Our toy company sells to national retail chains, and they reopen the price every year. We want a ready-to-fly toy camera quadcopter that carries a small first-aid case. It is for hobby pilots of 14 and over, who fly it outdoors in calm, dry weather from level ground, play rescue with it, and carry the case by hand on walks.

It's a cheap product. Bought parts should be common ones that several makers offer, so that we aren't tied to one source when prices are discussed. Processes and suppliers are open.

The case flies empty. It comes off the aircraft without tools, and then holds light dressings. The camera sends live pictures to a phone and should look like a stabilised one, but its tilt may be set by hand before take-off. The cell must come out without tools, because pilots carry spares. It is charged on our existing charger, which takes a single 3.7 V lithium cell.

| Target | Value |
|---|---|
| Yearly volume | 100,000 |
| Plan size with blades turning | at most 340 x 340 mm |
| Height with case, ready for take-off | at most 390 mm |
| Mass with empty case | 165 g |
| Payload in flight (the empty case) | 35 g |
| Full-throttle lift with case, to the end of the charge | at least 1.25 times the weight |
| Supply and average power | 3.7 V, 20 W |
| Flight on one charge | 0.1 h (6 min) |
| Camera tilt | level to 40 degrees down |
| Clear room for dressings, including the way in | 170 x 60 x 120 mm |
| Contents carried by hand | 1 N (100 g) |
| Opening for the hand | at least 85 x 30 mm |

# The design

## What the case does to the aircraft

The case takes a fifth of the mass but is far larger than the body, so it decides the layout. Three load cases follow:

- Hover with the case: 165 g is 1.62 N, or 0.40 N a rotor.
- Standing, the aircraft's weight rests on the case; flying, the case hangs from the aircraft.
- Carrying by hand: 35 g of case and 100 g of dressings, 1.3 N.

## Where the case goes, and what turns the blades

| Choice | Option | Result |
|---|---|---|
| Case | Between the legs | 120 mm of room needs legs longer than that, and the camera loses its place under the belly |
| | Slung on cords | On 0.2 m it swings with a period of 2π√(0.2/9.81) = 0.9 s, and the aircraft can't stand on it |
| | **Under the skids, held by its handle** | The aircraft stands on the handle, and the camera looks out above the case |
| Walls | Moulded, 0.9 mm | The smallest box has 756 cm² of wall: 68 cm³, or 71 g in ABS. Twice the payload |
| | **Coated board, 0.2 mm** | Light enough, but needs stiffeners |
| Drive | Direct, 75 mm blades | Ideal hover power goes with 1/diameter: 1.9 times that of 145 mm blades |
| | Brushless motors | Need four three-phase controllers, too much for a cheap toy |
| | **Geared brushed motors, 145 mm blades** | One transistor a motor |

Rotors 160 mm apart with 145 mm blades leave 15 mm between tips and span 305 mm.

## Lift from a 10 mm motor

The parts add up to an estimated 153 g for the aircraft and 31 g for the case. I therefore size the drive for 184 g, not 165.

| Each rotor | Torque | Speed |
|---|---|---|
| Hover with case (0.45 N, or 0.52 N with an eighth lost to the wash on the lid) | 5.7 mNm, estimated | 5,240 rpm |
| Full throttle | 9.6 mNm | 6,720 rpm |
| At the current limit | 14 mNm | short peaks |

A 10 x 20 mm coreless motor gives 2.43 mNm at 3.7 A and 32,500 rpm. Even at the controller's limit of 5.3 A it gives only 3.5 mNm, so it can't hover these blades directly. A pinion of 12 teeth and a gear of 58 give 4.83 : 1. At 82% efficiency, 2.43 x 4.83 x 0.82 = 9.6 mNm. Lift is then about 350 g, an estimate for the thrust stand.

Module 0.3 puts the centres 10.5 mm apart, so the motor stands head down beside the rotor shaft, in a tower. The tooth force is 2.43 / 1.8 = 1.35 N. The 2 mm shaft runs in two bronze bushes with centres 12.6 mm apart. The gear overhangs, so the lower bush takes 1.8 N. That is 0.45 MPa at 0.7 m/s, or 0.3 MPa·m/s, against about 1.8 that oil-filled bronze takes.

One nylon carrier holds motor and bushes, so the shells' tolerances stay out of the mesh. Each winding makes 3.7² x 0.28 = 3.8 W at full throttle and, at 2.3 A, 1.5 W in hover. Slots in the pod and a vent in the tower let air past it. How hot it gets in a whole flight has to be measured.

## One cell, 15 amperes

Four motors draw 4 x 3.7 = 14.8 A at full throttle, and electronics and lamps 0.3 A. A 650 mAh cell of 45C can give 29 A, but its plug is rated for 15 A, just under that sum. The cell slides out through a door with a spring latch at the tail. Its plug is stowed just behind the door, on a lead long enough to hang outside.

Two motor wires and two lamp wires run inside each arm to plugs on the flight board. The power switch has a plug that fits no other header. The camera's lead leaves through a socket in the belly.

## A camera above the handle

The camera hangs from one arm on a plate with four silicone dampers. An imitation motor on the plate gives it the stabilised look, and its Wi-Fi module sends the pictures to the phone. A squeezed rubber ring holds the tilt, and a pin in a notch ends it at 0 and 45 degrees. The camera's corners swing about 19 mm round the axis, which lies 25.7 mm above the handle, so more than 6 mm stays free.

## A board case for an aircraft to stand on

The handle is two plies of 0.2 mm board on a 1.5 mm foam core. Two moulded feet carry it across the case. Two clear saddles on top have seats that take the standing aircraft and spring jaws that take the flying case. Squeezing the skids together frees it. Side straps with press studs hold the lid. It isn't shown yet that the handle bears the aircraft's 1.5 N and its landings, or that the jaws hold the case in flight: buckling load and grip have to be worked out and tested.

The case measures 188 x 92 x 130 mm, cut close to the room that the dressings need. Another 20 mm of width and height and 6 mm of depth would add about 4 g.

## Pieces and processes

At 100,000 a year, moulds pay for the plastics, and sheet is die-cut.

| Pieces | Material | Process and what it asks |
|---|---|---|
| Shells, door, tray, camera halves, hanger, spinners | ABS | Moulded; shell walls of 0.9 mm, 1 degree draft. Visible ones painted |
| Mount and gimbal plates, handle feet | ABS | Moulded; gimbal plate and feet are ribbed |
| Carriers, pinions, straps | PA6 | Moulded |
| Main gears, spacers | Acetal | Moulded |
| Propellers, gear covers, landing gear | PP | Moulded; leg shoulders lean 3 degrees, so no slides |
| Saddles, lenses | PC | Moulded; saddle jaws and seats are staggered, so no slides |
| Dampers | Silicone | Pressed, stripped off the core |
| Rotor shafts | Stainless 304 | Cut from wire, knurled, drilled, ground |
| Case wrap, ends, flaps | Coated board | Die-cut, folded |
| Bindings, handle core, small pads | Foam; silicone for motor pads | Die-cut flat |
| Flight and lamp boards | FR4 | Etched, populated |

Motors, cell, camera module, bushes, plugs, switch, screws, rivets, press studs and paper tubes are bought. Several makers have still to be found for each, above all for the motors with knurled shafts and the camera's socket in the belly.

## Putting it together, and taking it apart

1. Door, switch and camera socket go into the lower shell; tray, flight board, lenses and lamp boards follow.
2. The four drives, built on the bench, drop in. Leads are plugged in, the upper shell closes, and 18 screws are driven from below.
3. Shafts with their gears enter from below, then covers, spacers and propellers. The cell slides in.
4. The camera, already on its damped mount, is screwed to the belly. The landing gear snaps in.
5. Saddles clip to the skids, and the finished case is glued to their tongues.

A propeller comes off with one cross screw. A gear is reached by taking off its propeller and its cover, which has one screw too.

## Check against the brief

| Target | Verdict |
|---|---|
| 100,000 a year | Processes suit it; price not costed, which has to be done before release |
| 340 x 340 mm | Met: 305 x 305 |
| Height 390 mm | Met: 329 |
| Mass 165 g | **Missed**: about 184 g, with the case already cut close to its contents. 184 - 165 = 19 g must go, and whatever longer arms and blades add. It isn't shown yet that shells, legs and camera housing can give that much |
| Payload 35 g | To be weighed: estimated at 31 g, but about 39 g in ordinary carton board, which would miss. A lighter board has to be specified |
| Lift 1.25 times the weight | To be tested: about 305 g near the end of the charge, less an eighth for the wash on the lid, gives 267 / 184 = 1.45 |
| 3.7 V | Met: one 3.7 V lithium cell. Whether its BT3.0 plug fits the existing charger is still to be asked; if not, it needs an adapter |
| 20 W | Without the case, at most about 25 x (153/184)^1.5 = 19 W. **Missed** with it: about 6.8 A x 3.7 V = 25 W, wash included. Blades of 160 mm on 175 mm centres still fit (335 mm) and, at 165 g, take about 25 x (165/184)^1.5 x 145/160 = 19 W. That is too close to 20 W to count as met: their gearing and the longer arms' weight have to be worked out, and the power measured with the case on |
| 6 min | Without the case, 6 to 7 min, to be tested. **Missed** with it: about 5.2 min. At 19 W the same cell lasts about 5.2 x 25/19 = 6.8 min, to be tested |
| Tilt to 40 degrees | Met: 0 to 45 |
| Room 170 x 60 x 120 mm | Met: the way in is 172 x 62, with 121 mm of height |
| Contents 1 N | To be tested on the glued board |
| Hand opening 85 x 30 mm | Met: 96 wide and 34 high in the middle, and 30.7 high across a width of 85. The slot's lower edge rises only 4 mm toward corners of 8 mm radius; with a rise of 9 mm and a radius of 14, about 26 of height would be left |

Cell and case come off without tools.

Still open:

- The rotors blow on the lid. Cutting the case close to the room that the dressings need avoids some of that, but not all. The loss has to be measured.
- A fresh cell can drive up to 21 A through the plug, whose burst rating covers only moments. The flight board must cap the total at 15 A, or the plug must be a larger one.
- The motor and blade figures are estimates until measured.
- With its centre of mass about 255 mm up on a base 92 mm deep, the whole tips at atan(46/255), about 10 degrees. It needs level ground. The blades may be turning when it falls, so the flight board keeps the lean in flight to 25 degrees and stops the motors at 45. A blade tip meets the ground at atan(322/106), about 72 degrees. The blades still coast for a moment, so falls have to be tested, and so has whether gusts trip the stop in flight. If turning blades reach the ground, the stop must come nearer to 25 degrees, or the blades need guards.

The model that follows doesn't have the 160 mm blades with their gearing and arms yet, nor the lighter shells, legs and camera housing. All of these hold up its release.

design.py (build123d, millimetres) builds the pieces and their assembly, and ends with product, the parts list, where each made piece names the folder of its shop programs. Its other words: bodies: what moves as one, the first standing still; joins: how the copies of a body hold; joints: a tree, each at 0 in the pose drawn; after: joints that move first; holds_by: the pair that keeps a setting, or hand, or load; stops: copies that meet at the end of a range; couples: gears, screws, belts and cables; cables: drawn only; order: each copy with the way it comes from, and how far; show: about six seconds of the product at work; limbs: a latch, tab or flap that bends as part of its piece; carries: the load of its use; yearly: how many are made in a year; spec: the ratings, loads, sizes and flows of such a product; turn: leaves its place by turning; aside: pushed off its place meanwhile; drives: what moves each axis; tools: tool points with their payload; balances: it walks, flies, swims or balances. Part 1 of 3:

FILE: design.py
"""Toy camera quadcopter with four geared rotors, carrying a first-aid case. The nose points to +y."""

import math
from bisect import bisect
from functools import cache

from build123d import *


# ---------------------------------------------------------------- airframe
# Heights are from the seam between the shells. An arm's own frame has x along the arm.
SEAM = 300  # the seam above the floor
SPACING = 160
REACH = SPACING / math.sqrt(2)
ARMS = (45, 135, 225, 315)  # front right, front left, rear left, rear right
WALL = 0.9
DRAFT, PLAY = 1, 0.25  # between mouldings
ROOT, TIGHT_ROOT = WALL / 2, WALL / 3  # radius of inside corners, and where one runs over another
SHUT_OFF = 3  # least lean of a face that the mould's halves close along
WAIST = 40
# Along an arm: place, half width (None where it is still the waist), height, depth, fullness above and below.
SKIN = [
    (0, None, 18, 20, 2.2, 2.1),  # the crown
    (20, None, 16, 19.5, 2.2, 2.1),
    (40, 20, 11.5, 17, 2.3, 2.1),
    (56, 14.3, 9.3, 14.2, 2.4, 2.2),
    (72, 11.2, 7.9, 11.2, 2.5, 2.4),
    (88, 9.4, 7, 8.9, 2.7, 2.7),
    (96, 9.4, 6.7, 8.2, 2.9, 3),
    (103, 10.8, 6.3, 8, 3, 3.4),
    (108, 12, 6.1, 8, 3, 3.6),
    (REACH, 12.5, 6, 8, 3, 3.8),
]
CROWN_R, CROWN_TOP = 10.2, 8.2
TOWER_R, TOWER_TOP = 6.2, 16.5
DUCT_OUT, DUCT_R = 5, 2.3  # wire duct on the tower's inner side
NOSE_OUT, NOSE_R, NOSE_TOP = 11.8, 5, 3.4
POD_FLOOR = -7
POD_SLOT, POD_SLOT_Z, TOWER_VENT = ((102.2, 9.9), (106.8, 11.1)), 2.2, -1.3  # the motor's cooling air
BELLY_X, BELLY_Y, BELLY_Z = 18.3, 30.5, -26.5
BELLY_SIDE, BELLY_END, BELLY_EDGE = 20, 16, 2.2  # lean of its sides and ends, radius of its edges
TOP_VENTS = [(x, 14) for x in (-6, -2, 2, 6)]
BELLY_VENTS = [(x, -20) for x in (-4, 0, 4)]
LEAD_PORT, PORT_Z, PORT_BACK, PORT_RIM = (-28, -1.4), -16.8, 3.3, 0.8  # the camera's socket

# ---------------------------------------------------------------- screws
SCREW, PILOT, CLEAR, WELL, BOSS = 1.7, 1.35, 2, 3.5, 3.8
SHORT, LONG, TIP_ROOM = 6, 10, 0.7  # two lengths that can't be mistaken, and the room under a tip
HEAD_SEAT, PILOT_TOP, SPIGOT, SPIGOT_D = -2.2, 4.4, 0.8, 3.2
ARM_SCREWS = [(86.5, -4.2), (86.5, 4.2)]
EAR_SCREWS = [(96.5, -5.8), (96.5, 5.8)]
NOSE_SCREW = (REACH + 12.8, 0)
WAIST_SCREWS = [(-28, -13), (28, -13)]  # beside the rear legs

# ---------------------------------------------------------------- drives
MODULE, PINION_TEETH, GEAR_TEETH, SHIFT = 0.3, 12, 58, 0.35
DEDENDUM, PINION_THIN, GEAR_THIN = 1.4, 0.015, 0.085  # backlash of 0.1
CENTRES = MODULE * (PINION_TEETH + GEAR_TEETH) / 2
MOTOR_D, MOTOR_L, MOTOR_SHAFT, MOTOR_Z = 10, 20, 1, -6.8  # 1020 coreless motor
MAGNET_D, WINDING_BORE, WINDING_D = 7.3, 7.7, 8.7
PINION_Z, PINION_L = -11.6, 3.5
GEAR_Z, GEAR_FACE, GEAR_RECESS, HUB_Z, HUB_L, HUB_D = -10.8, 2, 14, -11.9, 4.05, 4.2
SHAFT_D, SHAFT_L, KNURL_D, KNURL_L, FLAT_AT, FLAT_L = 2, 34.5, 2.1, 3.5, 0.7, 4
MOTOR_PAD, MOTOR_PAD_AT = (3, 5, 3), 1.6  # squeezed by a fifth
BUSH_D, BUSH_L, RUNNING = 4, 2, 0.04
PRESS, KNURL_PRESS, BUSH_PRESS, LEAD_IN = 0.05, 0.02, 0.09, 0.3
CARRIER_T, CARRIER_LOW, CARRIER_TOP = 1, -7.7, 6.9
SLEEVE_D, SLEEVE_TOP, STEM_D, MOTOR_RIBS = 11.6, 4.2, 6, 6
CARRIER_WEB, FLOOR_HOLE = 0.7, 4.6  # between sleeve and stem, and under the motor
SPACER_D, SPACER_L = 3.8, 5.95
COVER_R, COVER_LOBE, COVER_Z, COVER_TAB, COVER_SEAT = 10.8, 6.3, -13.4, -10.4, -8.4
COVER_WALL, LUG_L, LUG_AT, PEG_D = 0.75, 2.4, 5.8, 1.6
COVER_VENTS = 6.3

# ---------------------------------------------------------------- propellers
PROP_Z, PROP_R = 22, 72
PROP_ANGLES = (-27, 4, 6, -7)
PROP_HUB, PROP_STEM, PROP_LOW, PROP_NECK, PROP_TOP = 7, 5, -9, -3.4, 3.3
CROSS_Z, CROSS_SEAT, CROSS_PILOT, CROSS_HOLE = -1.5, 2.2, 1, 1.25  # cross screw
# Along a blade: radius, chord, pitch angle, thickness.
BLADE = [(2, 5, 26, 1.8), (6, 9.5, 26, 1.6), (13, 14, 25, 1.3), (22, 16, 22, 1.15), (36, 15, 19, 1.05), (52, 13.5, 15.5, 0.95), (PROP_R, 10.5, 13, 0.8)]
CAMBER, BLADE_EDGE = 0.045, 0.6
SPINNER_D, SPINNER_H = 6.4, 3.7
STALK_D, STALK_L, STALK_PRESS = 3.2, 2.2, 0.09  # the spinner's hold in the hub
GATE_AT, GATE_GROOVE, GATE_ROOM = 2.2, 5.5, 0.7  # the gate on the hub's top, and the spinner's groove over it
PIP_D, PIP_H, PIP_AT = 1.6, 0.5, 10  # pairs the anticlockwise propellers with their pods

# ---------------------------------------------------------------- lamps
LENS_AT, LENS_Z, LENS_SLOPE = 70.5, -13, 10.5
LENS_L, LENS_W, LENS_H, LENS_TAPER, LENS_WALL = 28, 9.4, 3.8, 12, 1
LAMP_L, LAMP_W, LAMP_T, LAMP_PEGS = 26, 10, 0.8, (-6.5, 6.5)
LAMP_CORNER, LAMP_HOLE, LAMP_PADS = 4, 1.9, (-10, 1.8)

# ---------------------------------------------------------------- legs and skids
LEG_AT, LEG_T, LEG_WEB = 45.5, 4.2, 1.2
SOCKET_PLAY = 0.35  # a leg's shoulder clears the round in its socket
SNAP_W, SNAP_T, SNAP_SLIT, SNAP_BARB, SNAP_Z = 3.4, 2.4, 1.2, 0.5, -9
TRACK, SKID_TOP, SKID_Z, SKID_BEND = 40, -75, -84.4, 5
FOOT = TRACK * math.sqrt(2)
# Up a leg: height, inner edge, outer edge.
LEG = [(SKID_TOP, FOOT - 2.15, FOOT + 2.15), (-58, 55, 59.4), (-45, 55.4, 59.8), (-40, 53.8, 59.4), (-35, 48.5, 57.2), (-30, 42.5, 55.2), (-25, 38.6, 54), (-20, 37.4, 53.6), (-14, 37.4, 53.6)]
FOOT_D, FOOT_L, RAIL_D = 4.4, 11, 3.6
LEG_TOP, LEG_MIDDLE = LEG[-1][0], LEG_AT / math.sqrt(2)

# ---------------------------------------------------------------- battery bay
KNUCKLE, HINGE_Z, HINGE_PIN, PIN_END, DOOR_OPEN = 2, -24.2, 1.8, 16.2, 100
HINGE_Y = -BELLY_Y - (HINGE_Z - BELLY_Z) * math.tan(math.radians(BELLY_END)) + KNUCKLE / math.cos(math.radians(BELLY_END))
DOOR_W, DOOR_H, DOOR_T, DOOR_GAP, WINDOW_TOP = 28, 16.4, 1.1, 0.2, -8.5
SWUNG, HEEL_OUT = math.radians(BELLY_END + DOOR_OPEN), 1.5
HEEL = -(KNUCKLE + DOOR_GAP) * math.sin(SWUNG) + (BELLY_Z - HINGE_Z) * math.cos(SWUNG)  # meets the belly when the door is open
LATCH_W, LATCH_LOW, LATCH_TOP, LATCH_IN, BARB, LATCH_PRESS = 9, 10.1, 16.1, 5.7, 1.45, 11
LATCH_T, LATCH_TAPER, LATCH_FALL, CATCH = 1.5, 0.25, 0.9, WALL + DOOR_GAP - KNUCKLE
CELL_W, CELL_L, CELL_T, CELL_Y, CELL_Z = 25, 43, 9, -3, -22
TRAY_Z, TRAY_T, CELL_PLAY = -11.65, 1.1, 0.6
TRAY_RIB_T, TRAY_RIB_H, SPINE_RIB, CROSS_RIB = 1, 2.15, (1.1, -5.5), (16.6, 15.8)
CELL_PAD = (4, 10, 2)  # squeezed by a third
PULL_W, PULL_T, PULL_OUT, PULL_UP = 10, 0.15, 5, 7.5  # the cell's pull tab
BOARD_W, BOARD_L, BOARD_T, BOARD_Z = 40, 35, 0.8, -8
BOARD_SCREWS, BOARD_HOLE = [(x, y) for x in (-17, 17) for y in (-14.5, 14.5)], 2.2
MOTOR_SOCKET, LAMP_SOCKET = (17.3, 8.6), (17.3, 2.7)  # for the front right arm
CAMERA_SOCKET, SWITCH_SOCKET, CELL_WIRES = (-10, 14.6), (10.5, 14.6), [(12, -14), (8.2, -14)]
BAROMETER, AERIAL_PAD = (0, 12), (-9.4, -15.2)
FRAME, FRAME_WINDOW, PAD_T = (12, 10, 1.5), (6, 4), 2  # foam round and over the barometer
SOCKET_H, PLUG_H, PITCH = 4.2, 1.4, 1.25  # Molex PicoBlade
ZH_PITCH, ZH_PLUG = 1.5, (3.5, 4.5)  # JST ZH, for the power switch alone
MOTOR_PITCH, MOTOR_PLUG, MOTOR_GRIP = 2.2, (3.2, 5.6), 5  # BT2.0
CELL_PITCH, CELL_PLUG, CELL_GRIP = 3, (4, 8), 6  # BT3.0
SWITCH_Y, SWITCH_L, SWITCH_W, SWITCH_H, SWITCH_THROW, SWITCH_PITCH = 24, 8.6, 3.7, 3.6, 2, 2.5  # SS12D00

# ---------------------------------------------------------------- camera and mount
DAMPERS = [(x, y) for x in (-20, 20) for y in (-17.5, 28)]
PLATE_T, MOUNT_Z, GIMBAL_Z, EAR_R, EAR_HOLE = 1.2, -30.2, -39, 5.4, 6
DISH_D, DISH_DEEP = 20, 1.6
BALL_D, FLANGE_D, FLANGE_T = 13, 9, 1.3
MOUNT_SCREWS = [(x, y) for x in (-10.5, 10.5) for y in (-15.8, 26.3)]  # clear of the camera and its plate
MOUNT_PAD, MOUNT_WINDOW = (0, 5), (19, 22)  # the mount's middle, under the shell's gate
PIVOT = (-4, -1.4, -60.5)
TILT, TILT_RANGE = 10, 45
CAMERA_W, CAMERA_H, CAMERA_D = 34, 35, 18
CAMERA_SCREWS, DRUM_SCREW = [(x, y) for x in (-12, 12) for y in (-13.8, 13.8)], (23.6, 7.1)
DRUM_R, DRUM_END, DRUM_GROOVE = 11.5, 26.6, 20.8
BARREL_D, BARREL_END, LENS_HOLE = 21, 15, 7.2
MODULE_PINS = [(x, y) for x in (-11, 11) for y in (-7, 7)]
STUB_D, STUB_L, TIP_D, TIP_L, STUB_END, PIVOT_PLAY = 6, 3.6, 4, 1.9, 15.9, 0.2
RING_X, RING_SEAT, RING_GROOVE, STOP_R, STOP_D = 24.8, 8.5, 1.7, 7.6, 2
HANGER_X, HANGER_T, HANGER_W = 26.8, 1.6, 11
HANGER_ARM, TENON_W, GLUE, RIB_TOP = 2.8, 9, 0.15, 4.4
GROMMET_D, LEAD_D, WIRE_AT = 2.8, 1.4, 3.2
AERIAL_AT, AERIAL_OUT, AERIAL_L = (0, 4.5), 5, 23.5

# ---------------------------------------------------------------- first-aid case
CASE_W, CASE_D, CASE_H = 188, 92, 130
CARD, RIM_T, RIM_W = 0.2, 1, 3.5  # coated board, light enough to be flown, with bindings of foam
FLANGE, TAB, FOLD = 14, 7, 0.3
TUBE, TUBE_L, FLOOR_TUBES, TUBE_OFF = 5, 89, (-34, 34), 8.5  # stiffeners
HANDLE_X, HANDLE_TOP, FLAP_BEND = CASE_W / 2 - RIM_T, SEAM + SKID_Z - RAIL_D / 2, 12
CORE_T, TONGUE_W, TONGUE_L = 1.5, 7, 16  # between the handle's plies
# Right half of the handle: x, height, corner radius.
HANDLE = [(HANDLE_X, 160, 14), (78, 177, 40), (59, HANDLE_TOP, 30)]
SLOT_W, SLOT_LOW, SLOT_EAR, SLOT_SAG = 96, 151, (37, 189), 4
STUDS, STUD_PIN, STUD_HOLE, STUD_RING, STRAP_STUD = (68, 38), 3.4, 3.5, 6.4, 101
SOLE_T, SOLE_W, SOLE_RIB = 0.9, 5, 3  # the handle's feet
STRAP, STRAP_T = [(9, 92, 8), (9, 128, 6), (2, 151, 1)], 0.6
SNAP_D, SNAP_HOLE, SNAP_NECK, SNAP_BEAD, SNAP_LIP, SNAP_FLANGE = 7, 6.92, 4.8, 5.5, -4, 0.5  # press stud of the straps
SADDLE_L, SADDLE_OUT, SADDLE_T = 30, 7, 1.4  # clear
JAW_W, JAW_T, JAW_Y, JAW_BARB, SEAT_W, SEAT_TOP = 4, 1, 9, 0.55, 3, 0.6
COLLAR_D, COLLAR_L = 4.8, 1.5  # on the skids, between the jaws
COLLAR_Y = JAW_Y - (JAW_W + COLLAR_L + PLAY) / 2


# ================================================================ shared forms
def tan(degrees):
    return math.tan(math.radians(degrees))


def through(rows, column):
    """A smooth curve through one column of a table, over its first column, that never overshoots."""
    xs, ys = [r[0] for r in rows], [r[column] for r in rows]
    rates = [(b - a) / (q - p) for a, b, p, q in zip(ys, ys[1:], xs, xs[1:])]
    slopes = [0, *(2 * p * q / (p + q) if p * q > 0 else 0 for p, q in zip(rates, rates[1:])), 0]

    def at(x):
        k = min(max(bisect(xs, x) - 1, 0), len(xs) - 2)
        h = xs[k + 1] - xs[k]
        t = min(max((x - xs[k]) / h, 0), 1)
        return (1 + 2 * t) * (1 - t) ** 2 * ys[k] + t * (1 - t) ** 2 * h * slopes[k] + t * t * (3 - 2 * t) * ys[k + 1] + t * t * (t - 1) * h * slopes[k + 1]

    return at


def post(x, y, root, tip, d, draft=DRAFT):
    """A boss or a core pin along z: d across at its tip, and wider toward its root."""
    height, base = abs(tip - root), Plane((x, y, root), x_dir=(0.6, 0.8, 0), z_dir=(0, 0, tip - root))
    return Solid.make_cone(d / 2 + height * tan(draft), d / 2, height, base) if draft else Solid.make_cylinder(d / 2, height, base)


def drafted(x, y, root, tip, wide, long, corner=0):
    """A rectangular boss or core along z, wide by long at its tip."""
    more = 2 * abs(tip - root) * tan(DRAFT)
    with BuildPart() as part:
        with BuildSketch(Plane((x, y, root))):
            Rectangle(wide + more, long + more)
        raised(tip - root, DRAFT)
        if corner:
            fillet(part.edges().group_by(Axis.Z)[1], corner)
    return part.part


def pilot(x, y, mouth, floor):
    """The core pin of a screw's pilot hole."""
    return post(x, y, mouth, floor, PILOT - 0.05, 0.6)


def rib(a, b, root, tip, t, draft=DRAFT):
    """A rib with round ends from a to b, t thick at its tip."""
    with BuildPart() as part:
        with BuildSketch(Plane.XY.offset(root)):
            SlotCenterPoint(((a[0] + b[0]) / 2, (a[1] + b[1]) / 2), b, t + 2 * abs(tip - root) * tan(draft))
        raised(tip - root, draft)
    return part.part


def raised(height, draft, mode=Mode.ADD):
    """Extrudes the sketch just drawn, up or down, narrowing by the draft."""
    return extrude(amount=abs(height), dir=(0, 0, math.copysign(1, height)), taper=draft, mode=mode)


def rooted(part, features, radius=ROOT, mode=Mode.SUBTRACT, tip=None):
    """Stands ribs or bosses in a shell's hollow, or adds them to a wall, and rounds their roots. Edges level with their tip stay."""
    add(features, mode=mode)
    if radius:
        fillet([edge for edge in part.edges(Select.NEW) if tip is None or abs(edge.center().Z - tip) > 0.01], radius)


def knob(x, r, root, tip, edge, depth):
    """A drafted round with a rounded end, or what lies depth inside it."""
    side = math.copysign(1, tip - root)
    with BuildPart() as part:
        add(post(x, 0, root, tip - side * depth, 2 * (r - depth - (abs(tip - root) - depth) * tan(1)), 1))
        if edge > depth:
            fillet(part.edges().filter_by(GeomType.CIRCLE).sort_by(Axis((0, 0, 0), (0, 0, side)))[-1], edge - depth)
    return part.part


def pear(big, small):
    """The outline round a rotor's axis and its motor's."""
    sin = (big - small) / CENTRES
    cos = math.sqrt(1 - sin * sin)
    a, b = (-big * sin, big * cos), (-CENTRES - small * sin, small * cos)
    with BuildSketch() as sketch:
        with BuildLine():
            ThreePointArc((a[0], -a[1]), (big, 0), a)
            Line(a, b)
            ThreePointArc(b, (-CENTRES - small, 0), (b[0], -b[1]))
            Line((b[0], -b[1]), (a[0], -a[1]))
        make_face()
    return sketch.sketch


def rounded(corners):
    """A closed outline through corners (x, y, radius)."""
    with BuildSketch() as sketch:
        with BuildLine():
            Polyline(*(c[:2] for c in corners), close=True)
        make_face()
        for x, y, r in corners:
            if r:
                fillet(sketch.vertices().sort_by_distance((x, y, 0))[0], r)
    return sketch.sketch


def pad(wide, long, thick):
    with BuildPart() as part:
        with BuildSketch():
            RectangleRounded(wide, long, 1)
        extrude(amount=thick)
    return part.part


def both_sides(half):
    return [*half, *((-x, *rest) for x, *rest in reversed(half))]


def on_arms(*shapes):
    return [Rot(0, 0, angle) * shape for angle in ARMS for shape in shapes]


# ================================================================ the skin
SPREAD = through([(u, WAIST**2 / 2 if w is None else u * w) for u, w, *_ in SKIN], 1)
CURVES = {1: (through(SKIN, 2), through(SKIN, 4)), -1: (through(SKIN, 3), through(SKIN, 5))}


def skin_height(u, v, side):
    """The skin above (1) or below (-1) the seam: a superellipse across each arm, which flows into the next at the waist."""
    u, v = max(abs(u), abs(v)), min(abs(u), abs(v))
    u = REACH - abs(REACH - u)
    high, n = (curve(math.hypot(u, v)) for curve in CURVES[side])
    at, rim = ((1 - (0.998 * q) ** n) ** (1 / n) for q in (u * v / SPREAD(u), 1))  # cut short of the vertical, for draft
    return side * high * (at - rim) / (1 - rim)


def skin_section(ridge, side, depth):
    """Points from the arm's ridge to the seam, depth under the skin. Sections fan out toward the waist."""
    u = ridge + WAIST / math.sqrt(2) * max(1 - ridge / 90, 0) ** 2
    points, e = [], 1e-4
    for k in range(15):
        t = 1 - (1 - math.sin(k / 14 * math.pi / 2)) ** 1.2
        a, b = ridge + (u - ridge) * t, SPREAD(u) / u * t
        normal = Vector(skin_height(a - e, b, side) - skin_height(a + e, b, side), skin_height(a, b - e, side) - skin_height(a, b + e, side), 2 * e)
        points.append(Vector(a, b, skin_height(a, b, side)) - normal.normalized() * side * depth)
    return [*points[:-1], Vector(points[-1].X, points[-1].Y, 0)]


def skin(side, depth):
    """Half of the airframe as one solid: eight like flanks, and a turned end on each pod."""
    sections = [skin_section(REACH * math.sin(k / 30 * 1.15) / math.sin(1.15), side, depth) for k in range(31)]
    flank = Face.make_surface_from_array_of_points(sections, tol=0.01, min_deg=3)
    end = Face.revolve(flank.edges().sort_by(Axis.X)[-1], 180, Axis((REACH, 0, 0), (0, 0, -1)))
    faces = on_arms(flank, flank.mirror(Plane.XZ), end)
    rim = [edge for face in faces for edge in face.edges() if abs(edge.position_at(0.5).Z) < 1e-4]
    return Solid(Shell([*faces, Face(Wire(rim))]))


def belly(depth):
    """The battery bay's outside, or what lies depth inside it."""
    low, top = BELLY_Z + depth, -6 + 3 * depth
    with BuildPart() as part:
        for plane, half, lean, mode in ((Plane.XZ, BELLY_X, BELLY_SIDE, Mode.ADD), (Plane.YZ, BELLY_Y, BELLY_END, Mode.INTERSECT)):
            with BuildSketch(plane):
                inset = depth / math.cos(math.radians(lean))
                Polygon(*both_sides([(half - inset + (z - BELLY_Z) * tan(lean), z) for z in (low, top)]), align=None)
            extrude(amount=WAIST, both=True, mode=mode)
        fillet(part.edges() - part.edges().group_by(Axis.Z)[-1], BELLY_EDGE - depth)
    return part.part


DOOR = Pos(0, HINGE_Y, HINGE_Z) * Rot(BELLY_END, 0, 0)
SIGNS = [(1, 1), (-1, 1), (-1, -1), (1, -1)]
LENS = Pos(LENS_AT, 0, LENS_Z) * Rot(0, -LENS_SLOPE, 0)


def door_recess(depth):
    """The flat that the door and its finger notch are sunk into."""
    x, z = DOOR_W / 2 + 0.9 + depth, WINDOW_TOP + 0.8 + depth
    with BuildPart() as part:
        with BuildSketch(Plane.XZ.offset(BELLY_Y - 5)):
            add(rounded(both_sides([(x + 0.3, -20, 0), (x, z, 3.5 + depth), (5 + depth, z, 0), (4.8 + depth, z + 2.7, 1.2 + depth)])))
        extrude(amount=20)
        split(bisect_by=Plane(DOOR * Pos(0, depth - KNUCKLE, 0) * Rot(90, 0, 0)), keep=Keep.TOP)
        if depth == 0:
            fillet(part.faces().sort_by(Axis.Y)[-1].edges().sort_by(Axis.Z)[1:], ROOT)
    return part.part


@cache
def upper_form(depth):
    """The upper shell's outside, or what lies depth inside it. The roots of what stands on the outside are rounded."""
    outside = depth == 0
    with BuildPart() as pod:
        add(knob(REACH, CROWN_R, 2, CROWN_TOP, 2, depth))
        rooted(pod, knob(REACH - CENTRES, TOWER_R, 2, TOWER_TOP, 2, depth), ROOT * outside, Mode.ADD, tip=2)
    with BuildPart() as form:
        add(skin(1, depth))
        rooted(form, on_arms(knob(REACH + NOSE_OUT, NOSE_R, 0, NOSE_TOP, 2.4, depth)), ROOT * outside, Mode.ADD, tip=0)
        rooted(form, on_arms(pod.part), TIGHT_ROOT * outside, Mode.ADD)
        add(on_arms(knob(REACH - CENTRES - DUCT_OUT, DUCT_R, 2.5, TOWER_TOP - 0.6, 1.6, depth)))
    return form.part


@cache
def lower_form(depth):
    """The lower shell's outside, or what lies depth inside it. The inside corners of both faces are rounded."""
    outside, inside = depth == 0, depth == WALL
    with BuildPart() as form:
        add(skin(-1, depth))
        rooted(form, [belly(depth), *on_arms(knob(REACH + NOSE_OUT, NOSE_R, 0, POD_FLOOR - 0.6, 2.2, depth))], ROOT * outside, Mode.ADD, tip=0)
        add(door_recess(depth), mode=Mode.SUBTRACT)
        if inside:
            fillet(form.edges(Select.NEW).filter_by_position(Axis.Z, WINDOW_TOP - DOOR_H / 3, 0), ROOT)
        add(on_arms(post(REACH + 2, 0, COVER_Z, POD_FLOOR + depth, 38 + 2 * depth, 5)), mode=Mode.SUBTRACT)
    return form.part


# ================================================================ shells
def pod_slots():
    """An air slot in each flank of each pod."""
    return on_arms(*(rib(*((u, side * v) for u, v in POD_SLOT), CROWN_TOP, POD_SLOT_Z, 2.6) for side in (-1, 1)))


def make_upper_shell():
    with BuildPart() as room:
        add(upper_form(WALL))
        bosses = [rib((u, v), (u, math.copysign(11, v)), CROWN_TOP, 0, BOSS) for u, v in ARM_SCREWS + EAR_SCREWS]
        bosses.append(rib(NOSE_SCREW, (REACH + 18, 0), CROWN_TOP, 0, BOSS))
        rooted(room, on_arms(*bosses), tip=0)
        rooted(room, [rib((x, y), (x * 1.55, y * 0.8), 16, 1, 0.6) for x, y in WAIST_SCREWS], tip=1)
        rooted(room, [post(x, y, 16, 0, BOSS) for x, y in WAIST_SCREWS], TIGHT_ROOT, tip=1)
    with BuildPart() as lamp_post:  # keeps the lamp board and lens down
        add(post(LENS_AT, 0, skin_height(LENS_AT, 0, 1) - WALL / 2, LENS_Z, 1.6))
        split(bisect_by=Plane(LENS * Pos(0, 0, LENS_H + LAMP_T)), keep=Keep.TOP)
    with BuildPart() as shell:
        add(upper_form(0))
        add(room.part, mode=Mode.SUBTRACT)
        spigots = [post(u, v, 0, -SPIGOT, SPIGOT_D) for u, v in ARM_SCREWS] + [post(*NOSE_SCREW, 0, -CARRIER_T - SPIGOT, SPIGOT_D)]
        add([*on_arms(lamp_post.part, *spigots), *(post(x, y, 0, -SPIGOT, SPIGOT_D) for x, y in WAIST_SCREWS)])
        holes = [pilot(u, v, -1, PILOT_TOP) for u, v in ARM_SCREWS + EAR_SCREWS]
        holes += [pilot(*NOSE_SCREW, -3, NOSE_TOP - 1.2), post(REACH, 0, 4, 10, SPACER_D + 0.8, 0)]
        add([*on_arms(*holes), *(pilot(x, y, -1, PILOT_TOP) for x, y in WAIST_SCREWS)], mode=Mode.SUBTRACT)
        vent = REACH - CENTRES + TOWER_VENT  # takes in the rotor's wash
        add([Rot(0, 0, angle) * post(NOSE_SCREW[0] + 0.6, 0, NOSE_TOP - 0.3, NOSE_TOP + PIP_H, PIP_D, 10) for angle in ARMS[0::2]])
        add([*pod_slots(), *on_arms(rib((vent, -1.8), (vent, 1.8), TOWER_TOP + 1, TOWER_TOP - 2, 1.6))], mode=Mode.SUBTRACT)
        with BuildSketch(Plane.XY.offset(10)):
            with Locations(*TOP_VENTS):
                SlotOverall(10, 1.4, rotation=90)
        extrude(amount=10, mode=Mode.SUBTRACT)
    return shell.part


def lens_form(depth=0, height=LENS_H):
    """The lens' tub, which wedges into the arm from inside."""
    inset = depth / math.cos(math.radians(LENS_TAPER)) - height * tan(LENS_TAPER)
    with BuildPart() as form:
        with BuildSketch(Plane.XY.offset(height)):
            SlotOverall(LENS_L - 2 * inset, LENS_W - 2 * inset)
        raised(depth - height, LENS_TAPER)
        fillet(form.edges().group_by(Axis.Z)[0], 1.5 - depth)
    return form.part


def door_window(more=0):
    x, z = DOOR_W / 2 + DOOR_GAP + more, WINDOW_TOP + more
    with BuildPart() as part:
        with BuildSketch(Plane.XZ.offset(-HINGE_Y - KNUCKLE - DOOR_GAP - more)):
            add(rounded(both_sides([(x, BELLY_Z - 5, 0), (x, z, 3)])))
        extrude(amount=12)
    return part.part


def screw_wells(more=0):
    """The wells that take the heads of the shell screws."""
    wells = on_arms(*(post(u, v, -12, HEAD_SEAT + more / 2, WELL + 2 * more) for u, v in ARM_SCREWS + EAR_SCREWS))
    return wells + [post(x, y, -20, HEAD_SEAT + more / 2, WELL + 2 * more) for x, y in WAIST_SCREWS]


def leg_sockets(more=0):
    """The sockets of the legs, or these with more round them."""
    (_, inner, outer), r = LEG[-1], LEG_T / 2
    with BuildPart() as socket:
        add(rib((inner + r, 0), (outer - r, 0), -20, LEG_TOP + more, LEG_T + SOCKET_PLAY + 2 * more))
        if not more:
            fillet(socket.edges().group_by(Axis.Z)[-1], TIGHT_ROOT)
    return on_arms(socket.part)


def snap_holes(more=0, corner=0):
    """The holes for the legs' rectangular prongs, or these with more round them."""
    return [drafted(sx * LEG_MIDDLE, sy * LEG_MIDDLE, LEG_TOP - 1, SNAP_Z, SNAP_T + 0.2 + 2 * more, SNAP_W + 0.2 + 2 * more, corner) for sx, sy in SIGNS]


PORT_SEAT = PORT_Z + SOCKET_H + PORT_BACK - PORT_RIM


def port_hole():
    """The camera's socket drops into it from inside, with its lead already on, until its rim sits on the sleeve."""
    return drafted(*LEAD_PORT, PORT_SEAT + 1, PORT_Z - 2, 3.2 + GLUE, socket_width(3) + GLUE)


def make_lower_shell():
    floor, outer_boss = BELLY_Z + WALL, WELL + 1.8
    with BuildPart() as room:
        add(lower_form(WALL))
        rooted(room, on_arms(*(rib((u, v), (u, math.copysign(12, v)), -12, 0, outer_boss) for u, v in ARM_SCREWS)), tip=0)
        bosses = [rib((u, v), (u, math.copysign(12, v)), -12, -CARRIER_T, outer_boss) for u, v in EAR_SCREWS]
        bosses += [rib(NOSE_SCREW, (REACH + 18, 0), POD_FLOOR, -CARRIER_T, outer_boss)]
        rooted(room, on_arms(*bosses), TIGHT_ROOT, tip=-CARRIER_T)
        rooted(room, leg_sockets(WALL))
        rooted(room, [*snap_holes(WALL, TIGHT_ROOT + WALL), drafted(*LEAD_PORT, -20, PORT_SEAT, 3.7 + 2 * WALL, socket_width(3) + 0.5 + 2 * WALL, TIGHT_ROOT + WALL)])
        # Posts for the tray, the cell's guides, rails and front stop, the switch's pocket and the hinge's cradles
        rooted(room, [rib((math.copysign(CELL_W / 2 + CELL_PLAY + 0.5, x), y), (x * 1.6, y), BELLY_Z, TRAY_Z - 2, 0.7) for x, y in BOARD_SCREWS])
        rooted(room, [post(x, y, BELLY_Z, TRAY_Z, BOSS) for x, y in BOARD_SCREWS], TIGHT_ROOT, tip=TRAY_Z - 2)
        rooted(room, [post(x, y, -20, 0, outer_boss) for x, y in WAIST_SCREWS], TIGHT_ROOT, tip=TRAY_Z - 2)
        front = CELL_Y + CELL_L / 2 + CELL_PLAY
        rails = [rib((x, -24), (x, front - 2.2), BELLY_Z, CELL_Z, 0.7) for x in (-6.5, 6.5)]
        rooted(room, [*rails, rib((-9, front), (9, front), BELLY_Z, CELL_Z + 5, 0.7)])
        rooted(room, [post(x, y, BELLY_Z, CELL_Z - 0.6, BOSS) for x, y in MOUNT_SCREWS], TIGHT_ROOT)
        rooted(room, drafted(0, SWITCH_Y, BELLY_Z, floor + 2.6, SWITCH_L + 1.8, SWITCH_W + 1.8, WALL))
        with BuildSketch(Plane.XY.offset(BELLY_Z)):
            with Locations(*((way * (DOOR_W / 2 + 3), HINGE_Y - 1) for way in (-1, 1))):
                Rectangle(6.6, 6)
        raised(HINGE_Z + 1 - BELLY_Z, DRAFT, Mode.SUBTRACT)
    with BuildPart() as shell:
        add(lower_form(0))
        rooted(shell, [post(x, y, floor, MOUNT_Z + PLATE_T, BOSS) for x, y in [*MOUNT_SCREWS, MOUNT_PAD]], TIGHT_ROOT, Mode.ADD)
        add(room.part, mode=Mode.SUBTRACT)
        with BuildSketch(Plane((0, SWITCH_Y, floor))):
            Rectangle(SWITCH_L + 0.2, SWITCH_W + 0.2)
        extrude(amount=SWITCH_H, mode=Mode.SUBTRACT)
        add([door_window(), port_hole(), *screw_wells(), *leg_sockets(), *snap_holes(), *on_arms(LENS * lens_form(0, LENS_H + 0.6))], mode=Mode.SUBTRACT)
        holes = [post(u, v, POD_FLOOR - 1, 1, CLEAR, 0) for u, v in [*ARM_SCREWS, *EAR_SCREWS, NOSE_SCREW]]
        holes += [Pos(REACH, 0, -1) * lug for lug in cover_lugs(3, PLAY, 3)]
        holes.append(extrude(Pos(REACH, 0, POD_FLOOR - 1) * pear(STEM_D / 2 + PLAY, SLEEVE_D / 2 + PLAY), 1 - POD_FLOOR, taper=-DRAFT, mode=Mode.PRIVATE))  # the carrier's room
        holes = on_arms(*holes) + [post(x, y, -3, 1, CLEAR, 0) for x, y in WAIST_SCREWS]
        holes += [pilot(x, y, TRAY_Z + 1, TRAY_Z - 6.5) for x, y in BOARD_SCREWS]
        holes += [pilot(x, y, MOUNT_Z, MOUNT_Z + SHORT + TIP_ROOM) for x, y in MOUNT_SCREWS]
        add(holes, mode=Mode.SUBTRACT)
        sockets = on_arms(*(post(u, v, 1, -SPIGOT - 0.2, SPIGOT_D + PLAY) for u, v in ARM_SCREWS), post(*NOSE_SCREW, 1, -CARRIER_T - SPIGOT - 0.2, SPIGOT_D + PLAY))
        add(sockets + [post(x, y, 1, -SPIGOT - 0.2, SPIGOT_D + PLAY) for x, y in WAIST_SCREWS], mode=Mode.SUBTRACT)
        with BuildSketch(Plane.YZ):
            with Locations((HINGE_Y, HINGE_Z + 1)):
                SlotCenterToCenter(2, HINGE_PIN + DOOR_GAP, rotation=90)
        extrude(amount=PIN_END + DOOR_GAP, both=True, mode=Mode.SUBTRACT)
        with BuildSketch(Plane.XY.offset(BELLY_Z - 1)):
            with Locations(*BELLY_VENTS):
                SlotOverall(8, 1.4, rotation=90)
            with Locations((0, SWITCH_Y)):
                RectangleRounded(SWITCH_THROW + 2.2, 2, 0.3)
        extrude(amount=WALL + 2, mode=Mode.SUBTRACT)
    return shell.part


def latch_loop(share):
    """The latch's U spring: its outline (0), its hollow (1), or what lies between. It thickens from the tab to the bend, and lets go at a little over 3 N."""
    half, thin, thick, taper = (LATCH_TOP - LATCH_FALL - LATCH_LOW) / 2, share * DOOR_T, share * LATCH_T, share * LATCH_TAPER
    top, low, end, bend = LATCH_TOP - thin, LATCH_LOW + thick, LATCH_IN + half - thick, half - (thin + taper + thick) / 2 - 0.2
    return rounded([(-KNUCKLE, top, 0), (-KNUCKLE, low, 0), (end, low + 0.15, bend), (end, top - LATCH_FALL - taper, bend), (CATCH + 0.4, top, 0)])


def latch_plan():
    """The latch from above, with its sides leaning for the mould's shut-off."""
    widest, end = DOOR_T / 2 - KNUCKLE, 9
    return rounded(both_sides([(LATCH_W / 2 - 0.05, -4, 0), (LATCH_W / 2, widest, 0), (LATCH_W / 2 - (end - widest) * tan(SHUT_OFF), end, 0)]))


def make_battery_door():
    """z runs up the door from its hinge, y into the bay."""
    face = -KNUCKLE
    with BuildPart() as latch:  # U spring with its barb and thumb tab
        with BuildSketch(Plane.YZ):
            add(latch_loop(0))
            add(latch_loop(1), mode=Mode.SUBTRACT)
            add(rounded([(face, LATCH_TOP - DOOR_T, 0), (face, LATCH_TOP, 0), (face - 1.6, LATCH_TOP - 0.02, 0.3), (face - 1.6, LATCH_TOP - DOOR_T + 0.02, 0.3)]))
            Polygon((CATCH, LATCH_TOP - 0.6), (CATCH + 4, LATCH_TOP - 0.6), (CATCH + 0.4, LATCH_TOP + BARB), (CATCH, LATCH_TOP + BARB), align=None)
        extrude(amount=LATCH_W, both=True)
        extrude(latch_plan(), 2 * DOOR_H, dir=(0, 0, 1), mode=Mode.INTERSECT)
    with BuildPart() as door:
        with BuildSketch(Plane.XZ.offset(KNUCKLE - DOOR_T)):
            notch = LATCH_W / 2 + 1
            add(rounded(both_sides([(DOOR_W / 2, 0, 0), (DOOR_W / 2, DOOR_H, 3.1), (notch, DOOR_H, 0), (notch, LATCH_LOW + LATCH_T, 0)])))
        extrude(amount=DOOR_T)
        with BuildSketch(Plane.YZ):
            Circle(KNUCKLE)
            Rectangle(KNUCKLE, KNUCKLE, align=(Align.MAX, Align.MIN))
            add(rounded([(-1, HEEL, 0), (-1, HEEL + 1.6, 0), (face - HEEL_OUT, HEEL + 1.5, 0.7), (face - HEEL_OUT, HEEL, 0)]))
        extrude(amount=DOOR_W / 2, both=True)
        Cylinder(HINGE_PIN / 2, 2 * PIN_END, rotation=(0, 90, 0))
        add(latch.part)
    return door.part


def make_battery_tray():
    # Roof of the battery bay. It carries the board, keeps the door's pins and the switch down, and stops the door
    top, (sx, sy) = TRAY_Z + TRAY_T, BOARD_SCREWS[-1]
    foot_x, rear = (DOOR_W / 2 + PIN_END) / 2 + 0.2, HINGE_Y - (KNUCKLE - DOOR_T) / math.cos(math.radians(BELLY_END)) - (TRAY_Z - HINGE_Z) * tan(BELLY_END)
    with BuildPart() as tray:
        with BuildSketch(Plane.XY.offset(TRAY_Z)):
            add(rounded(both_sides([(2.5, SWITCH_Y + 2.5, 1), (2.5, sy + 2.4, 1), (sx + 2.4, sy + 2.4, 2), (sx + 2.4, -sy - 2.4, 2), (foot_x + 2, -sy - 5, 2), (foot_x + 2, rear, 0.5), (12.4, rear, 0.5), (12.4, rear + 1.5, 0.5), (13.6, rear + 3, 1), (13.6, -7, 1), (4.5, -7, 1), (4.5, -sy - 2.4, 1)])))
            with Locations((-8, 4.5), (8, 4.5)):
                RectangleRounded(12, 17, 2, mode=Mode.SUBTRACT)
        extrude(amount=TRAY_T)
        # Ribs under the board carry a finger's push on the switch to the front screws
        ribs = [both_sides([CROSS_RIB]), *(((x, y), (x, SWITCH_Y + 1)) for x, y in both_sides([SPINE_RIB]))]
        add([rib(a, b, top, top + TRAY_RIB_H, TRAY_RIB_T) for a, b in ribs])
        fillet(tray.edges(Select.LAST).filter_by_position(Axis.Z, top - 0.01, top + 0.01), TIGHT_ROOT)
        add([post(x, y, top, BOARD_Z, BOSS) for x, y in BOARD_SCREWS])
        add([rib((way * foot_x, HINGE_Y - 0.6), (way * foot_x, HINGE_Y + 1.2), TRAY_Z, HINGE_Z + 1.05, 1) for way in (-1, 1)])
        add(rib((-SWITCH_PITCH / 2, SWITCH_Y - 1), (-SWITCH_PITCH / 2, SWITCH_Y + 1), TRAY_Z, BELLY_Z + WALL + SWITCH_H, 0.9))
        add([post(x, y, TRAY_Z, BOARD_Z, CLEAR) for x, y in BOARD_SCREWS], mode=Mode.SUBTRACT)
    return tray.part


def make_cell_pad():
    # Foam under the tray, which takes up the cell's swelling and keeps it from sliding
    return pad(*CELL_PAD)


# ================================================================ drive units, about the rotor's axis
def make_motor_carrier():
    # Holds the motor and both bushes, and is clamped between the shells
    ears = [(u - REACH, v) for u, v in [*EAR_SCREWS, NOSE_SCREW]]
    with BuildPart() as seat:  # for a 1020 motor: a drafted bore with straight ribs that grip
        add(post(-CENTRES, 0, SLEEVE_TOP, MOTOR_Z, MOTOR_D + 0.1, 0.6))
        with BuildSketch(Plane((-CENTRES, 0, MOTOR_Z))):
            with PolarLocations((MOTOR_D - PRESS) / 2 + 0.25, MOTOR_RIBS, 30):
                Rectangle(0.5, 0.7)
        extrude(amount=SLEEVE_TOP - MOTOR_Z, mode=Mode.SUBTRACT)
    with BuildPart() as carrier:
        with BuildSketch(Plane.XY.offset(-CARRIER_T)):
            add(pear(STEM_D / 2 + 0.8, SLEEVE_D / 2 + 0.6))
            for ear, hub in zip(ears, (-CENTRES, -CENTRES, 0)):
                SlotCenterPoint(((ear[0] + hub) / 2, ear[1] / 2), ear, 4.2)
            with Locations(ears[-1]):
                Circle(2.7)
                Circle((SPIGOT_D + PLAY) / 2, mode=Mode.SUBTRACT)
            with Locations(*ears[:-1]):
                Circle(CLEAR / 2, mode=Mode.SUBTRACT)
        extrude(amount=CARRIER_T)
        add([post(0, 0, 0, CARRIER_TOP, STEM_D), post(0, 0, -CARRIER_T, CARRIER_LOW, STEM_D)])
        add([post(-CENTRES, 0, 0, SLEEVE_TOP, SLEEVE_D), post(-CENTRES, 0, -CARRIER_T, CARRIER_LOW, SLEEVE_D)])
        # A web ties the motor's sleeve to the rotor's stem, and so keeps the gears in mesh
        add([rib((-CENTRES, 0), (0, 0), root, tip, CARRIER_WEB) for root, tip in ((0, SLEEVE_TOP), (-CARRIER_T, CARRIER_LOW))])
        for end, way in ((CARRIER_TOP, -1), (CARRIER_LOW, 1)):
            add(post(0, 0, end, -CARRIER_T / 2, BUSH_D - 1), mode=Mode.SUBTRACT)
            add(post(0, 0, end, end + way * BUSH_L, BUSH_D - BUSH_PRESS, 0), mode=Mode.SUBTRACT)
            add(post(0, 0, end, end + way * LEAD_IN, BUSH_D - BUSH_PRESS, 30), mode=Mode.SUBTRACT)
        add(seat.part, mode=Mode.SUBTRACT)
        add(post(-CENTRES, 0, SLEEVE_TOP, SLEEVE_TOP - 0.6, MOTOR_D - 0.1, 28), mode=Mode.SUBTRACT)
        with BuildSketch(Plane((-CENTRES, 0, MOTOR_Z))):  # the motor's floor is a half ring under the pad, clear of the gear cover's rim
            Circle(FLOOR_HOLE / 2)
            Rectangle(SLEEVE_D, 2 * SLEEVE_D, align=(Align.MAX, Align.CENTER))
        extrude(amount=CARRIER_LOW - MOTOR_Z, mode=Mode.SUBTRACT)
        add(rib((-CENTRES - 2, 0), (-CENTRES - 8, 0), SLEEVE_TOP, 0.8, 2.4, 2), mode=Mode.SUBTRACT)  # slit for the leads
    return carrier.part


def make_motor_pad():
    # Silicone on the motor's cap: the tower presses it, and so keeps the motor down and from turning
    return pad(*MOTOR_PAD)


def teeth(count, shift, thin):
    """A spur gear's outline, with a tooth on +x."""
    pitch = MODULE * count / 2
    base, root, tip = pitch * math.cos(math.radians(20)), pitch + (shift - DEDENDUM) * MODULE, pitch + (shift + 1) * MODULE
    involute = lambda r: math.tan(a := math.acos(min(base / r, 1))) - a
    half = lambda r: (MODULE * (math.pi / 2 + 2 * shift * tan(20)) - thin) / (2 * pitch) + involute(pitch) - involute(r)
    start = max(base, root)
    with BuildSketch() as sketch:
        with BuildLine():
            for k in range(count):
                at = lambda r, way, k=k: Vector(r, 0).rotate(Axis.Z, math.degrees(2 * math.pi * k / count + way * half(r)))
                for way in (-1, 1):
                    ThreePointArc(at(start, way), at((start + tip) / 2, way), at(tip, way))
                    if start > root:
                        Line(at(root, way), at(start, way))
                Line(at(tip, -1), at(tip, 1))
                Line(at(root, 1), at(root, -1, k + 1))
        make_face()
    return sketch.sketch


def make_pinion():
    # Pressed on the motor's knurled shaft
    with BuildPart() as pinion:
        extrude(teeth(PINION_TEETH, SHIFT, PINION_THIN), PINION_L)
        add(post(0, 0, 0, PINION_L, MOTOR_SHAFT - KNURL_PRESS, 0), mode=Mode.SUBTRACT)
        add(post(0, 0, PINION_L, PINION_L - LEAD_IN, MOTOR_SHAFT - KNURL_PRESS, 30), mode=Mode.SUBTRACT)
    return pinion.part


def make_main_gear():
    # z = 0 is the hub's lower end
    low = GEAR_Z - HUB_Z
    with BuildPart() as gear:
        extrude(Pos(0, 0, low) * teeth(GEAR_TEETH, -SHIFT, GEAR_THIN), GEAR_FACE)
        add([post(0, 0, low, low + 0.55, GEAR_RECESS, 5), post(0, 0, low + GEAR_FACE, low + GEAR_FACE - 0.55, GEAR_RECESS, 5)], mode=Mode.SUBTRACT)
        add([post(0, 0, low + 0.6, 0, HUB_D), post(0, 0, low + 0.6, HUB_L, HUB_D)])
        with BuildSketch():
            Circle((KNURL_D - PRESS) / 2)
            with PolarLocations(4.9, 6):
                Circle(1.6)
        extrude(amount=HUB_L, mode=Mode.SUBTRACT)
        add(post(0, 0, HUB_L, HUB_L - LEAD_IN, KNURL_D - PRESS, 30), mode=Mode.SUBTRACT)
    return gear.part


def make_rotor_shaft():
    # Knurled at z = 0 for the gear. The propeller stops on the end of the flat, in line with the cross hole
    end, r = KNURL_D / 2, (SHAFT_D - RUNNING) / 2
    with BuildPart() as shaft:
        with BuildSketch(Plane.XZ):
            Polygon((0, 0), (end - LEAD_IN, 0), (end, LEAD_IN), (end, KNURL_L), (r, KNURL_L), (r, SHAFT_L - LEAD_IN), (r - LEAD_IN, SHAFT_L), (0, SHAFT_L), align=None)
        revolve(axis=Axis.Z)
        with Locations((0, FLAT_AT, SHAFT_L)):
            Box(SHAFT_D, SHAFT_D, FLAT_L, align=(Align.CENTER, Align.MIN, Align.MAX), mode=Mode.SUBTRACT)
        with Locations((0, 0, PROP_Z + CROSS_Z - HUB_Z)):
            Cylinder(CROSS_HOLE / 2, 2 * SHAFT_D, rotation=(90, 0, 0), mode=Mode.SUBTRACT)
    return shaft.part


def make_spacer():
    with BuildPart() as spacer:
        add([post(0, 0, SPACER_L / 2, end, SPACER_D) for end in (0, SPACER_L)])
        add(post(0, 0, 0, SPACER_L, SHAFT_D + 0.2, 0), mode=Mode.SUBTRACT)
    return spacer.part


def cover_form(depth):
    with BuildPart() as form:
        with BuildSketch(Plane.XY.offset(POD_FLOOR)):
            add(pear(COVER_R - depth, COVER_LOBE - depth))
        raised(COVER_Z + depth - POD_FLOOR, 1.5)
        fillet(form.edges().group_by(Axis.Z)[0], 2.2 - depth)
    return form.part


def cover_lugs(height, play=0, inward=0):
    """Two lugs on the cover's rim, or the notches that they enter in the pod."""
    lean = math.degrees(math.asin((COVER_R - COVER_LOBE) / CENTRES))
    lug = block(LUG_L + play, COVER_WALL + play + inward, height)
    return [Pos(0, 0, POD_FLOOR) * Rot(0, 0, side * lean) * Pos(-LUG_AT, side * (COVER_R - (COVER_WALL + inward) / 2), 0) * lug for side in (-1, 1)]


def make_gear_cover():
    screw = (NOSE_SCREW[0] - REACH, 0)
    with BuildPart() as cover:
        add(cover_form(0))
        add(rib((8, 0), screw, POD_FLOOR, COVER_TAB, 6, 3))
        add(cover_form(COVER_WALL), mode=Mode.SUBTRACT)
        add(cover_lugs(1.4))
        add([post(*screw, COVER_TAB - 0.1, COVER_SEAT, WELL), post(*screw, COVER_TAB, POD_FLOOR, CLEAR, 0)], mode=Mode.SUBTRACT)
        with BuildSketch(Plane.XY.offset(COVER_Z)):
            Circle(1.4)  # lets a pin back the shaft while the propeller is pushed on
            with PolarLocations(COVER_VENTS, 3):
                SlotOverall(4, 1.6, rotation=90)
        extrude(amount=2 * COVER_WALL, mode=Mode.SUBTRACT)
    return cover.part

# ================================================================ propellers
def blade_line(row, share, hand):
    """A point of a blade's mean line: share runs from -1 at the trailing edge to 1 at the leading edge."""
    r, chord, pitch, _ = row
    along = share * chord / 2
    return Vector(r, hand * along * math.cos(math.radians(pitch)), along * math.sin(math.radians(pitch)) + CAMBER * chord * max(1 - share**2, 0))


def blade_rows():
    """The blade's table at even steps."""
    curves = [through([(-4, 2, 26, 2), *BLADE], column) for column in (1, 2, 3)]
    return [(r, *(curve(r) for curve in curves)) for r in range(BLADE[0][0], PROP_R + 4, 4)]


def cross_bore():
    """The propeller screw's pilot and the well for its head."""
    lie = Pos(0, 0, CROSS_Z) * Rot(-90, 0, 0)
    return lie * (post(0, 0, -PROP_HUB, PROP_HUB, CROSS_PILOT, 0) + post(0, 0, PROP_HUB, CROSS_SEAT, 2.5))


def shaft_bore():
    """The propeller's bore, with the key that lies on the shaft's flat."""
    with BuildPart() as bore:
        add([post(0, 0, PROP_LOW, PROP_TOP, SHAFT_D, 0), post(0, 0, PROP_LOW, PROP_LOW + LEAD_IN, SHAFT_D, 45)])
        with Locations((0, FLAT_AT + RUNNING, HUB_Z + SHAFT_L - FLAT_L - PROP_Z)):
            Box(SHAFT_D, SHAFT_D, 2 * FLAT_L, align=(Align.CENTER, Align.MIN, Align.MIN), mode=Mode.SUBTRACT)
    return bore.part


def make_propeller(hand=1):
    """hand 1 turns anticlockwise from above."""
    shares, sections = (-1, -0.6, -0.1, 0.4, 0.75, 1), []
    for row in blade_rows():
        sides = [[blade_line(row, s, hand) + Vector(0, 0, way * (BLADE_EDGE + (row[3] - BLADE_EDGE) * math.sqrt(1 - s * s) ** 1.5) / 2) for s in shares] for way in (1, -1)]
        edges = [Edge.make_spline(side, parameters=list(shares)) for side in sides] + [Edge.make_line(sides[0][k], sides[1][k]) for k in (0, -1)]
        sections.append(Face(Wire(edges)))
    with BuildPart() as blade:
        loft(sections)
        with BuildSketch():  # the raked tip
            add(rounded([(0, -12 * hand, 0), (PROP_R - 16, -12 * hand, 0), (PROP_R + 0.6, -4.2 * hand, 1.5), (PROP_R - 2, 4.6 * hand, 3), (PROP_R - 22, 12 * hand, 0), (0, 12 * hand, 0)]))
        extrude(amount=6, both=True, mode=Mode.INTERSECT)
    with BuildPart() as propeller:
        with PolarLocations(0, 2):
            add(blade.part)
        with BuildSketch(Plane.XZ):
            hub, stem = PROP_HUB / 2, PROP_STEM / 2
            add(rounded([(0, PROP_LOW, 0), (stem - 0.1, PROP_LOW, 0.3), (stem, PROP_NECK, 0), (hub - 0.1, PROP_NECK, 0.5), (hub, 0, 0), (hub - 0.15, PROP_TOP, 0.3), (0, PROP_TOP, 0)]))
        revolve(axis=Axis.Z)
        add([shaft_bore(), cross_bore()], mode=Mode.SUBTRACT)
        add([post(0, 0, PROP_TOP, PROP_TOP - STALK_L - 0.2, STALK_D - STALK_PRESS, 0), post(0, 0, PROP_TOP, PROP_TOP - LEAD_IN, STALK_D - STALK_PRESS, 30)], mode=Mode.SUBTRACT)
    return propeller.part


def make_propeller_ccw():
    with BuildPart() as propeller:
        add(make_propeller(1))
        with PolarLocations(PIP_AT, 2):
            add(post(0, 0, 0.6, 1.4 + PIP_H, PIP_D, 10))
    return propeller.part


def make_propeller_cw():
    with BuildPart() as propeller:
        mirror(make_propeller(1), Plane.YZ)
    return propeller.part


def make_spinner():
    # Its stalk is pressed into the propeller's hub, so both come off the shaft together
    with BuildPart() as spinner:
        with BuildSketch(Plane.XZ):
            Ellipse(SPINNER_D / 2, SPINNER_H)
            Rectangle(SPINNER_D, SPINNER_H, align=Align.MIN, mode=Mode.INTERSECT)
        revolve(axis=Axis.Z)
        with BuildSketch():  # a groove takes the vestige of the propeller's gate
            Circle(GATE_GROOVE / 2)
            Circle(STALK_D / 2, mode=Mode.SUBTRACT)
        extrude(amount=GATE_ROOM, mode=Mode.SUBTRACT)
        add([post(0, 0, 0, LEAD_IN - STALK_L, STALK_D, 0), post(0, 0, LEAD_IN - STALK_L, -STALK_L, STALK_D - 2 * LEAD_IN * tan(30), 30)])
        add(post(0, 0, -STALK_L, SPINNER_H - 1.5, 1.2), mode=Mode.SUBTRACT)
    return spinner.part


# ================================================================ lamps, legs and skids
def make_lamp_lens():
    with BuildPart() as lens:
        add(lens_form())
        add(lens_form(LENS_WALL), mode=Mode.SUBTRACT)
        add([post(x, 0, LENS_WALL / 2, LENS_H + LAMP_T + 0.4, PEG_D, 0) for x in LAMP_PEGS])
    return lens.part


def make_lamp_board():
    # Lies on the lens' rim
    with BuildPart() as board:
        with BuildSketch():
            RectangleRounded(LAMP_L, LAMP_W, LAMP_CORNER)
            with Locations(*((x, 0) for x in LAMP_PEGS)):
                Circle(LAMP_HOLE / 2, mode=Mode.SUBTRACT)
        extrude(amount=LAMP_T)
    return board.part


def leg_rows():
    """A leg's table at even steps."""
    inner, outer = through(LEG, 1), through(LEG, 2)
    return [(z := SKID_TOP + (LEG_TOP - SKID_TOP) * k / 20, inner(z), outer(z)) for k in range(21)]


def under_shoulder():
    """All that lies under the legs' shoulders, which fall both ways for the mould's shut-off."""
    with BuildPart() as part:
        with BuildSketch(Plane.XZ):
            eaves = LEG_TOP - SPACING * tan(SHUT_OFF)
            Polygon((LEG_MIDDLE, LEG_TOP), (LEG_MIDDLE - SPACING, eaves), (LEG_MIDDLE - SPACING, -SPACING), (LEG_MIDDLE + SPACING, -SPACING), (LEG_MIDDLE + SPACING, eaves), align=None)
        extrude(amount=SPACING, both=True)
    return part.part


def make_landing_gear():
    """The two right legs and their skid; turned half round, the left ones."""
    with BuildPart() as blade:
        for z, inner, outer in leg_rows():
            with BuildSketch(Plane.XY.offset(z)):
                with Locations(((inner + outer) / 2, 0)):
                    SlotOverall(outer - inner, LEG_T)
        loft()
        for side in (-1, 1):  # pockets, drawn the way the mould opens
            with BuildSketch(Plane.XZ.offset(side * LEG_WEB / 2)):
                with Locations((-side * 0.6, 0)):
                    add(rounded([(40, -20, 0.8), (41.6, -25, 6), (53.4, -36, 0.5), (51.6, -26, 10), (51.1, -18.2, 0.8)]))
            extrude(amount=3, dir=Vector(side, -side, 0).normalized(), mode=Mode.SUBTRACT)
    with BuildPart() as leg:
        with Locations(Rot(0, 0, 45)):
            add(blade.part)
        add(under_shoulder(), mode=Mode.INTERSECT)
        with BuildSketch(Plane.YZ.offset(LEG_MIDDLE)):  # two prongs snap into the shell; a firm pull frees them
            w, slit = SNAP_W / 2, SNAP_SLIT / 2
            prong = [(slit, LEG_TOP - 0.5), (w, LEG_TOP - 0.5), (w, SNAP_Z - 0.05), (w + SNAP_BARB, SNAP_Z + 0.2), (w + SNAP_BARB, SNAP_Z + 0.5), (w - 0.3, SNAP_Z + 2.2), (slit, SNAP_Z + 2.2)]
            for side in (-1, 1):
                Polygon(*((LEG_MIDDLE + side * y, z) for y, z in prong[::side]), align=None)
        extrude(amount=SNAP_T / 2, both=True)
        with BuildLine(Plane.YZ.offset(TRACK)) as path:
            FilletPolyline((TRACK, SKID_TOP), (TRACK, SKID_Z), (TRACK - FOOT_L, SKID_Z), radius=SKID_BEND)
        with BuildSketch(Plane((TRACK, TRACK, SKID_TOP), x_dir=(0.6, 0.8, 0), z_dir=(0, 0, 1))):
            Circle(FOOT_D / 2)
        sweep(path=path.line)
    with BuildPart() as gear:
        add(leg.part)
        mirror(about=Plane.XZ)
        along = lambda y, length, d: Solid.make_cylinder(d / 2, length, Plane((TRACK, y - length / 2, SKID_Z), x_dir=(0.6, 0, 0.8), z_dir=(0, 1, 0)))
        add(along(0, 2 * (TRACK - FOOT_L), RAIL_D))
        add([along(side * COLLAR_Y, COLLAR_L, COLLAR_D) for side in (-1, 1)])  # keep the saddle in the middle
    return gear.part


# ================================================================ camera mount
def plate_outline():
    """An X with an eye for a damper at each end."""
    (left, rear), (right, front) = DAMPERS[0], DAMPERS[-1]
    middle = (rear + front) / 2
    with BuildSketch() as sketch:
        with Locations((0, middle)):
            Rectangle(right - left, front - rear)
        with Locations((0, rear - 15), (0, front + 15)):
            Circle(22.5, mode=Mode.SUBTRACT)
        with Locations((left - 21, middle), (right + 21, middle)):
            Circle(28, mode=Mode.SUBTRACT)
        with Locations(*DAMPERS):
            Circle(EAR_R)
            Circle(EAR_HOLE / 2, mode=Mode.SUBTRACT)
    return sketch.sketch


def eye_chamfers(face, way):
    """The lead-ins of the dampers' flanges."""
    return [post(x, y, face, face + way * LEAD_IN, EAR_HOLE, 45) for x, y in DAMPERS]


def make_mount_plate():
    with BuildPart() as plate:
        with BuildSketch():
            add(plate_outline())
            for x, y in MOUNT_SCREWS:  # lugs
                SlotCenterPoint((x + math.copysign(1.8, x), y - math.copysign(0.9, y)), (x, y), 4.6)
            with Locations(*MOUNT_SCREWS):
                Circle(CLEAR / 2, mode=Mode.SUBTRACT)
            with Locations(MOUNT_PAD):
                RectangleRounded(*MOUNT_WINDOW, 5, mode=Mode.SUBTRACT)
        extrude(amount=PLATE_T)
        add(eye_chamfers(0, 1), mode=Mode.SUBTRACT)
    return plate.part
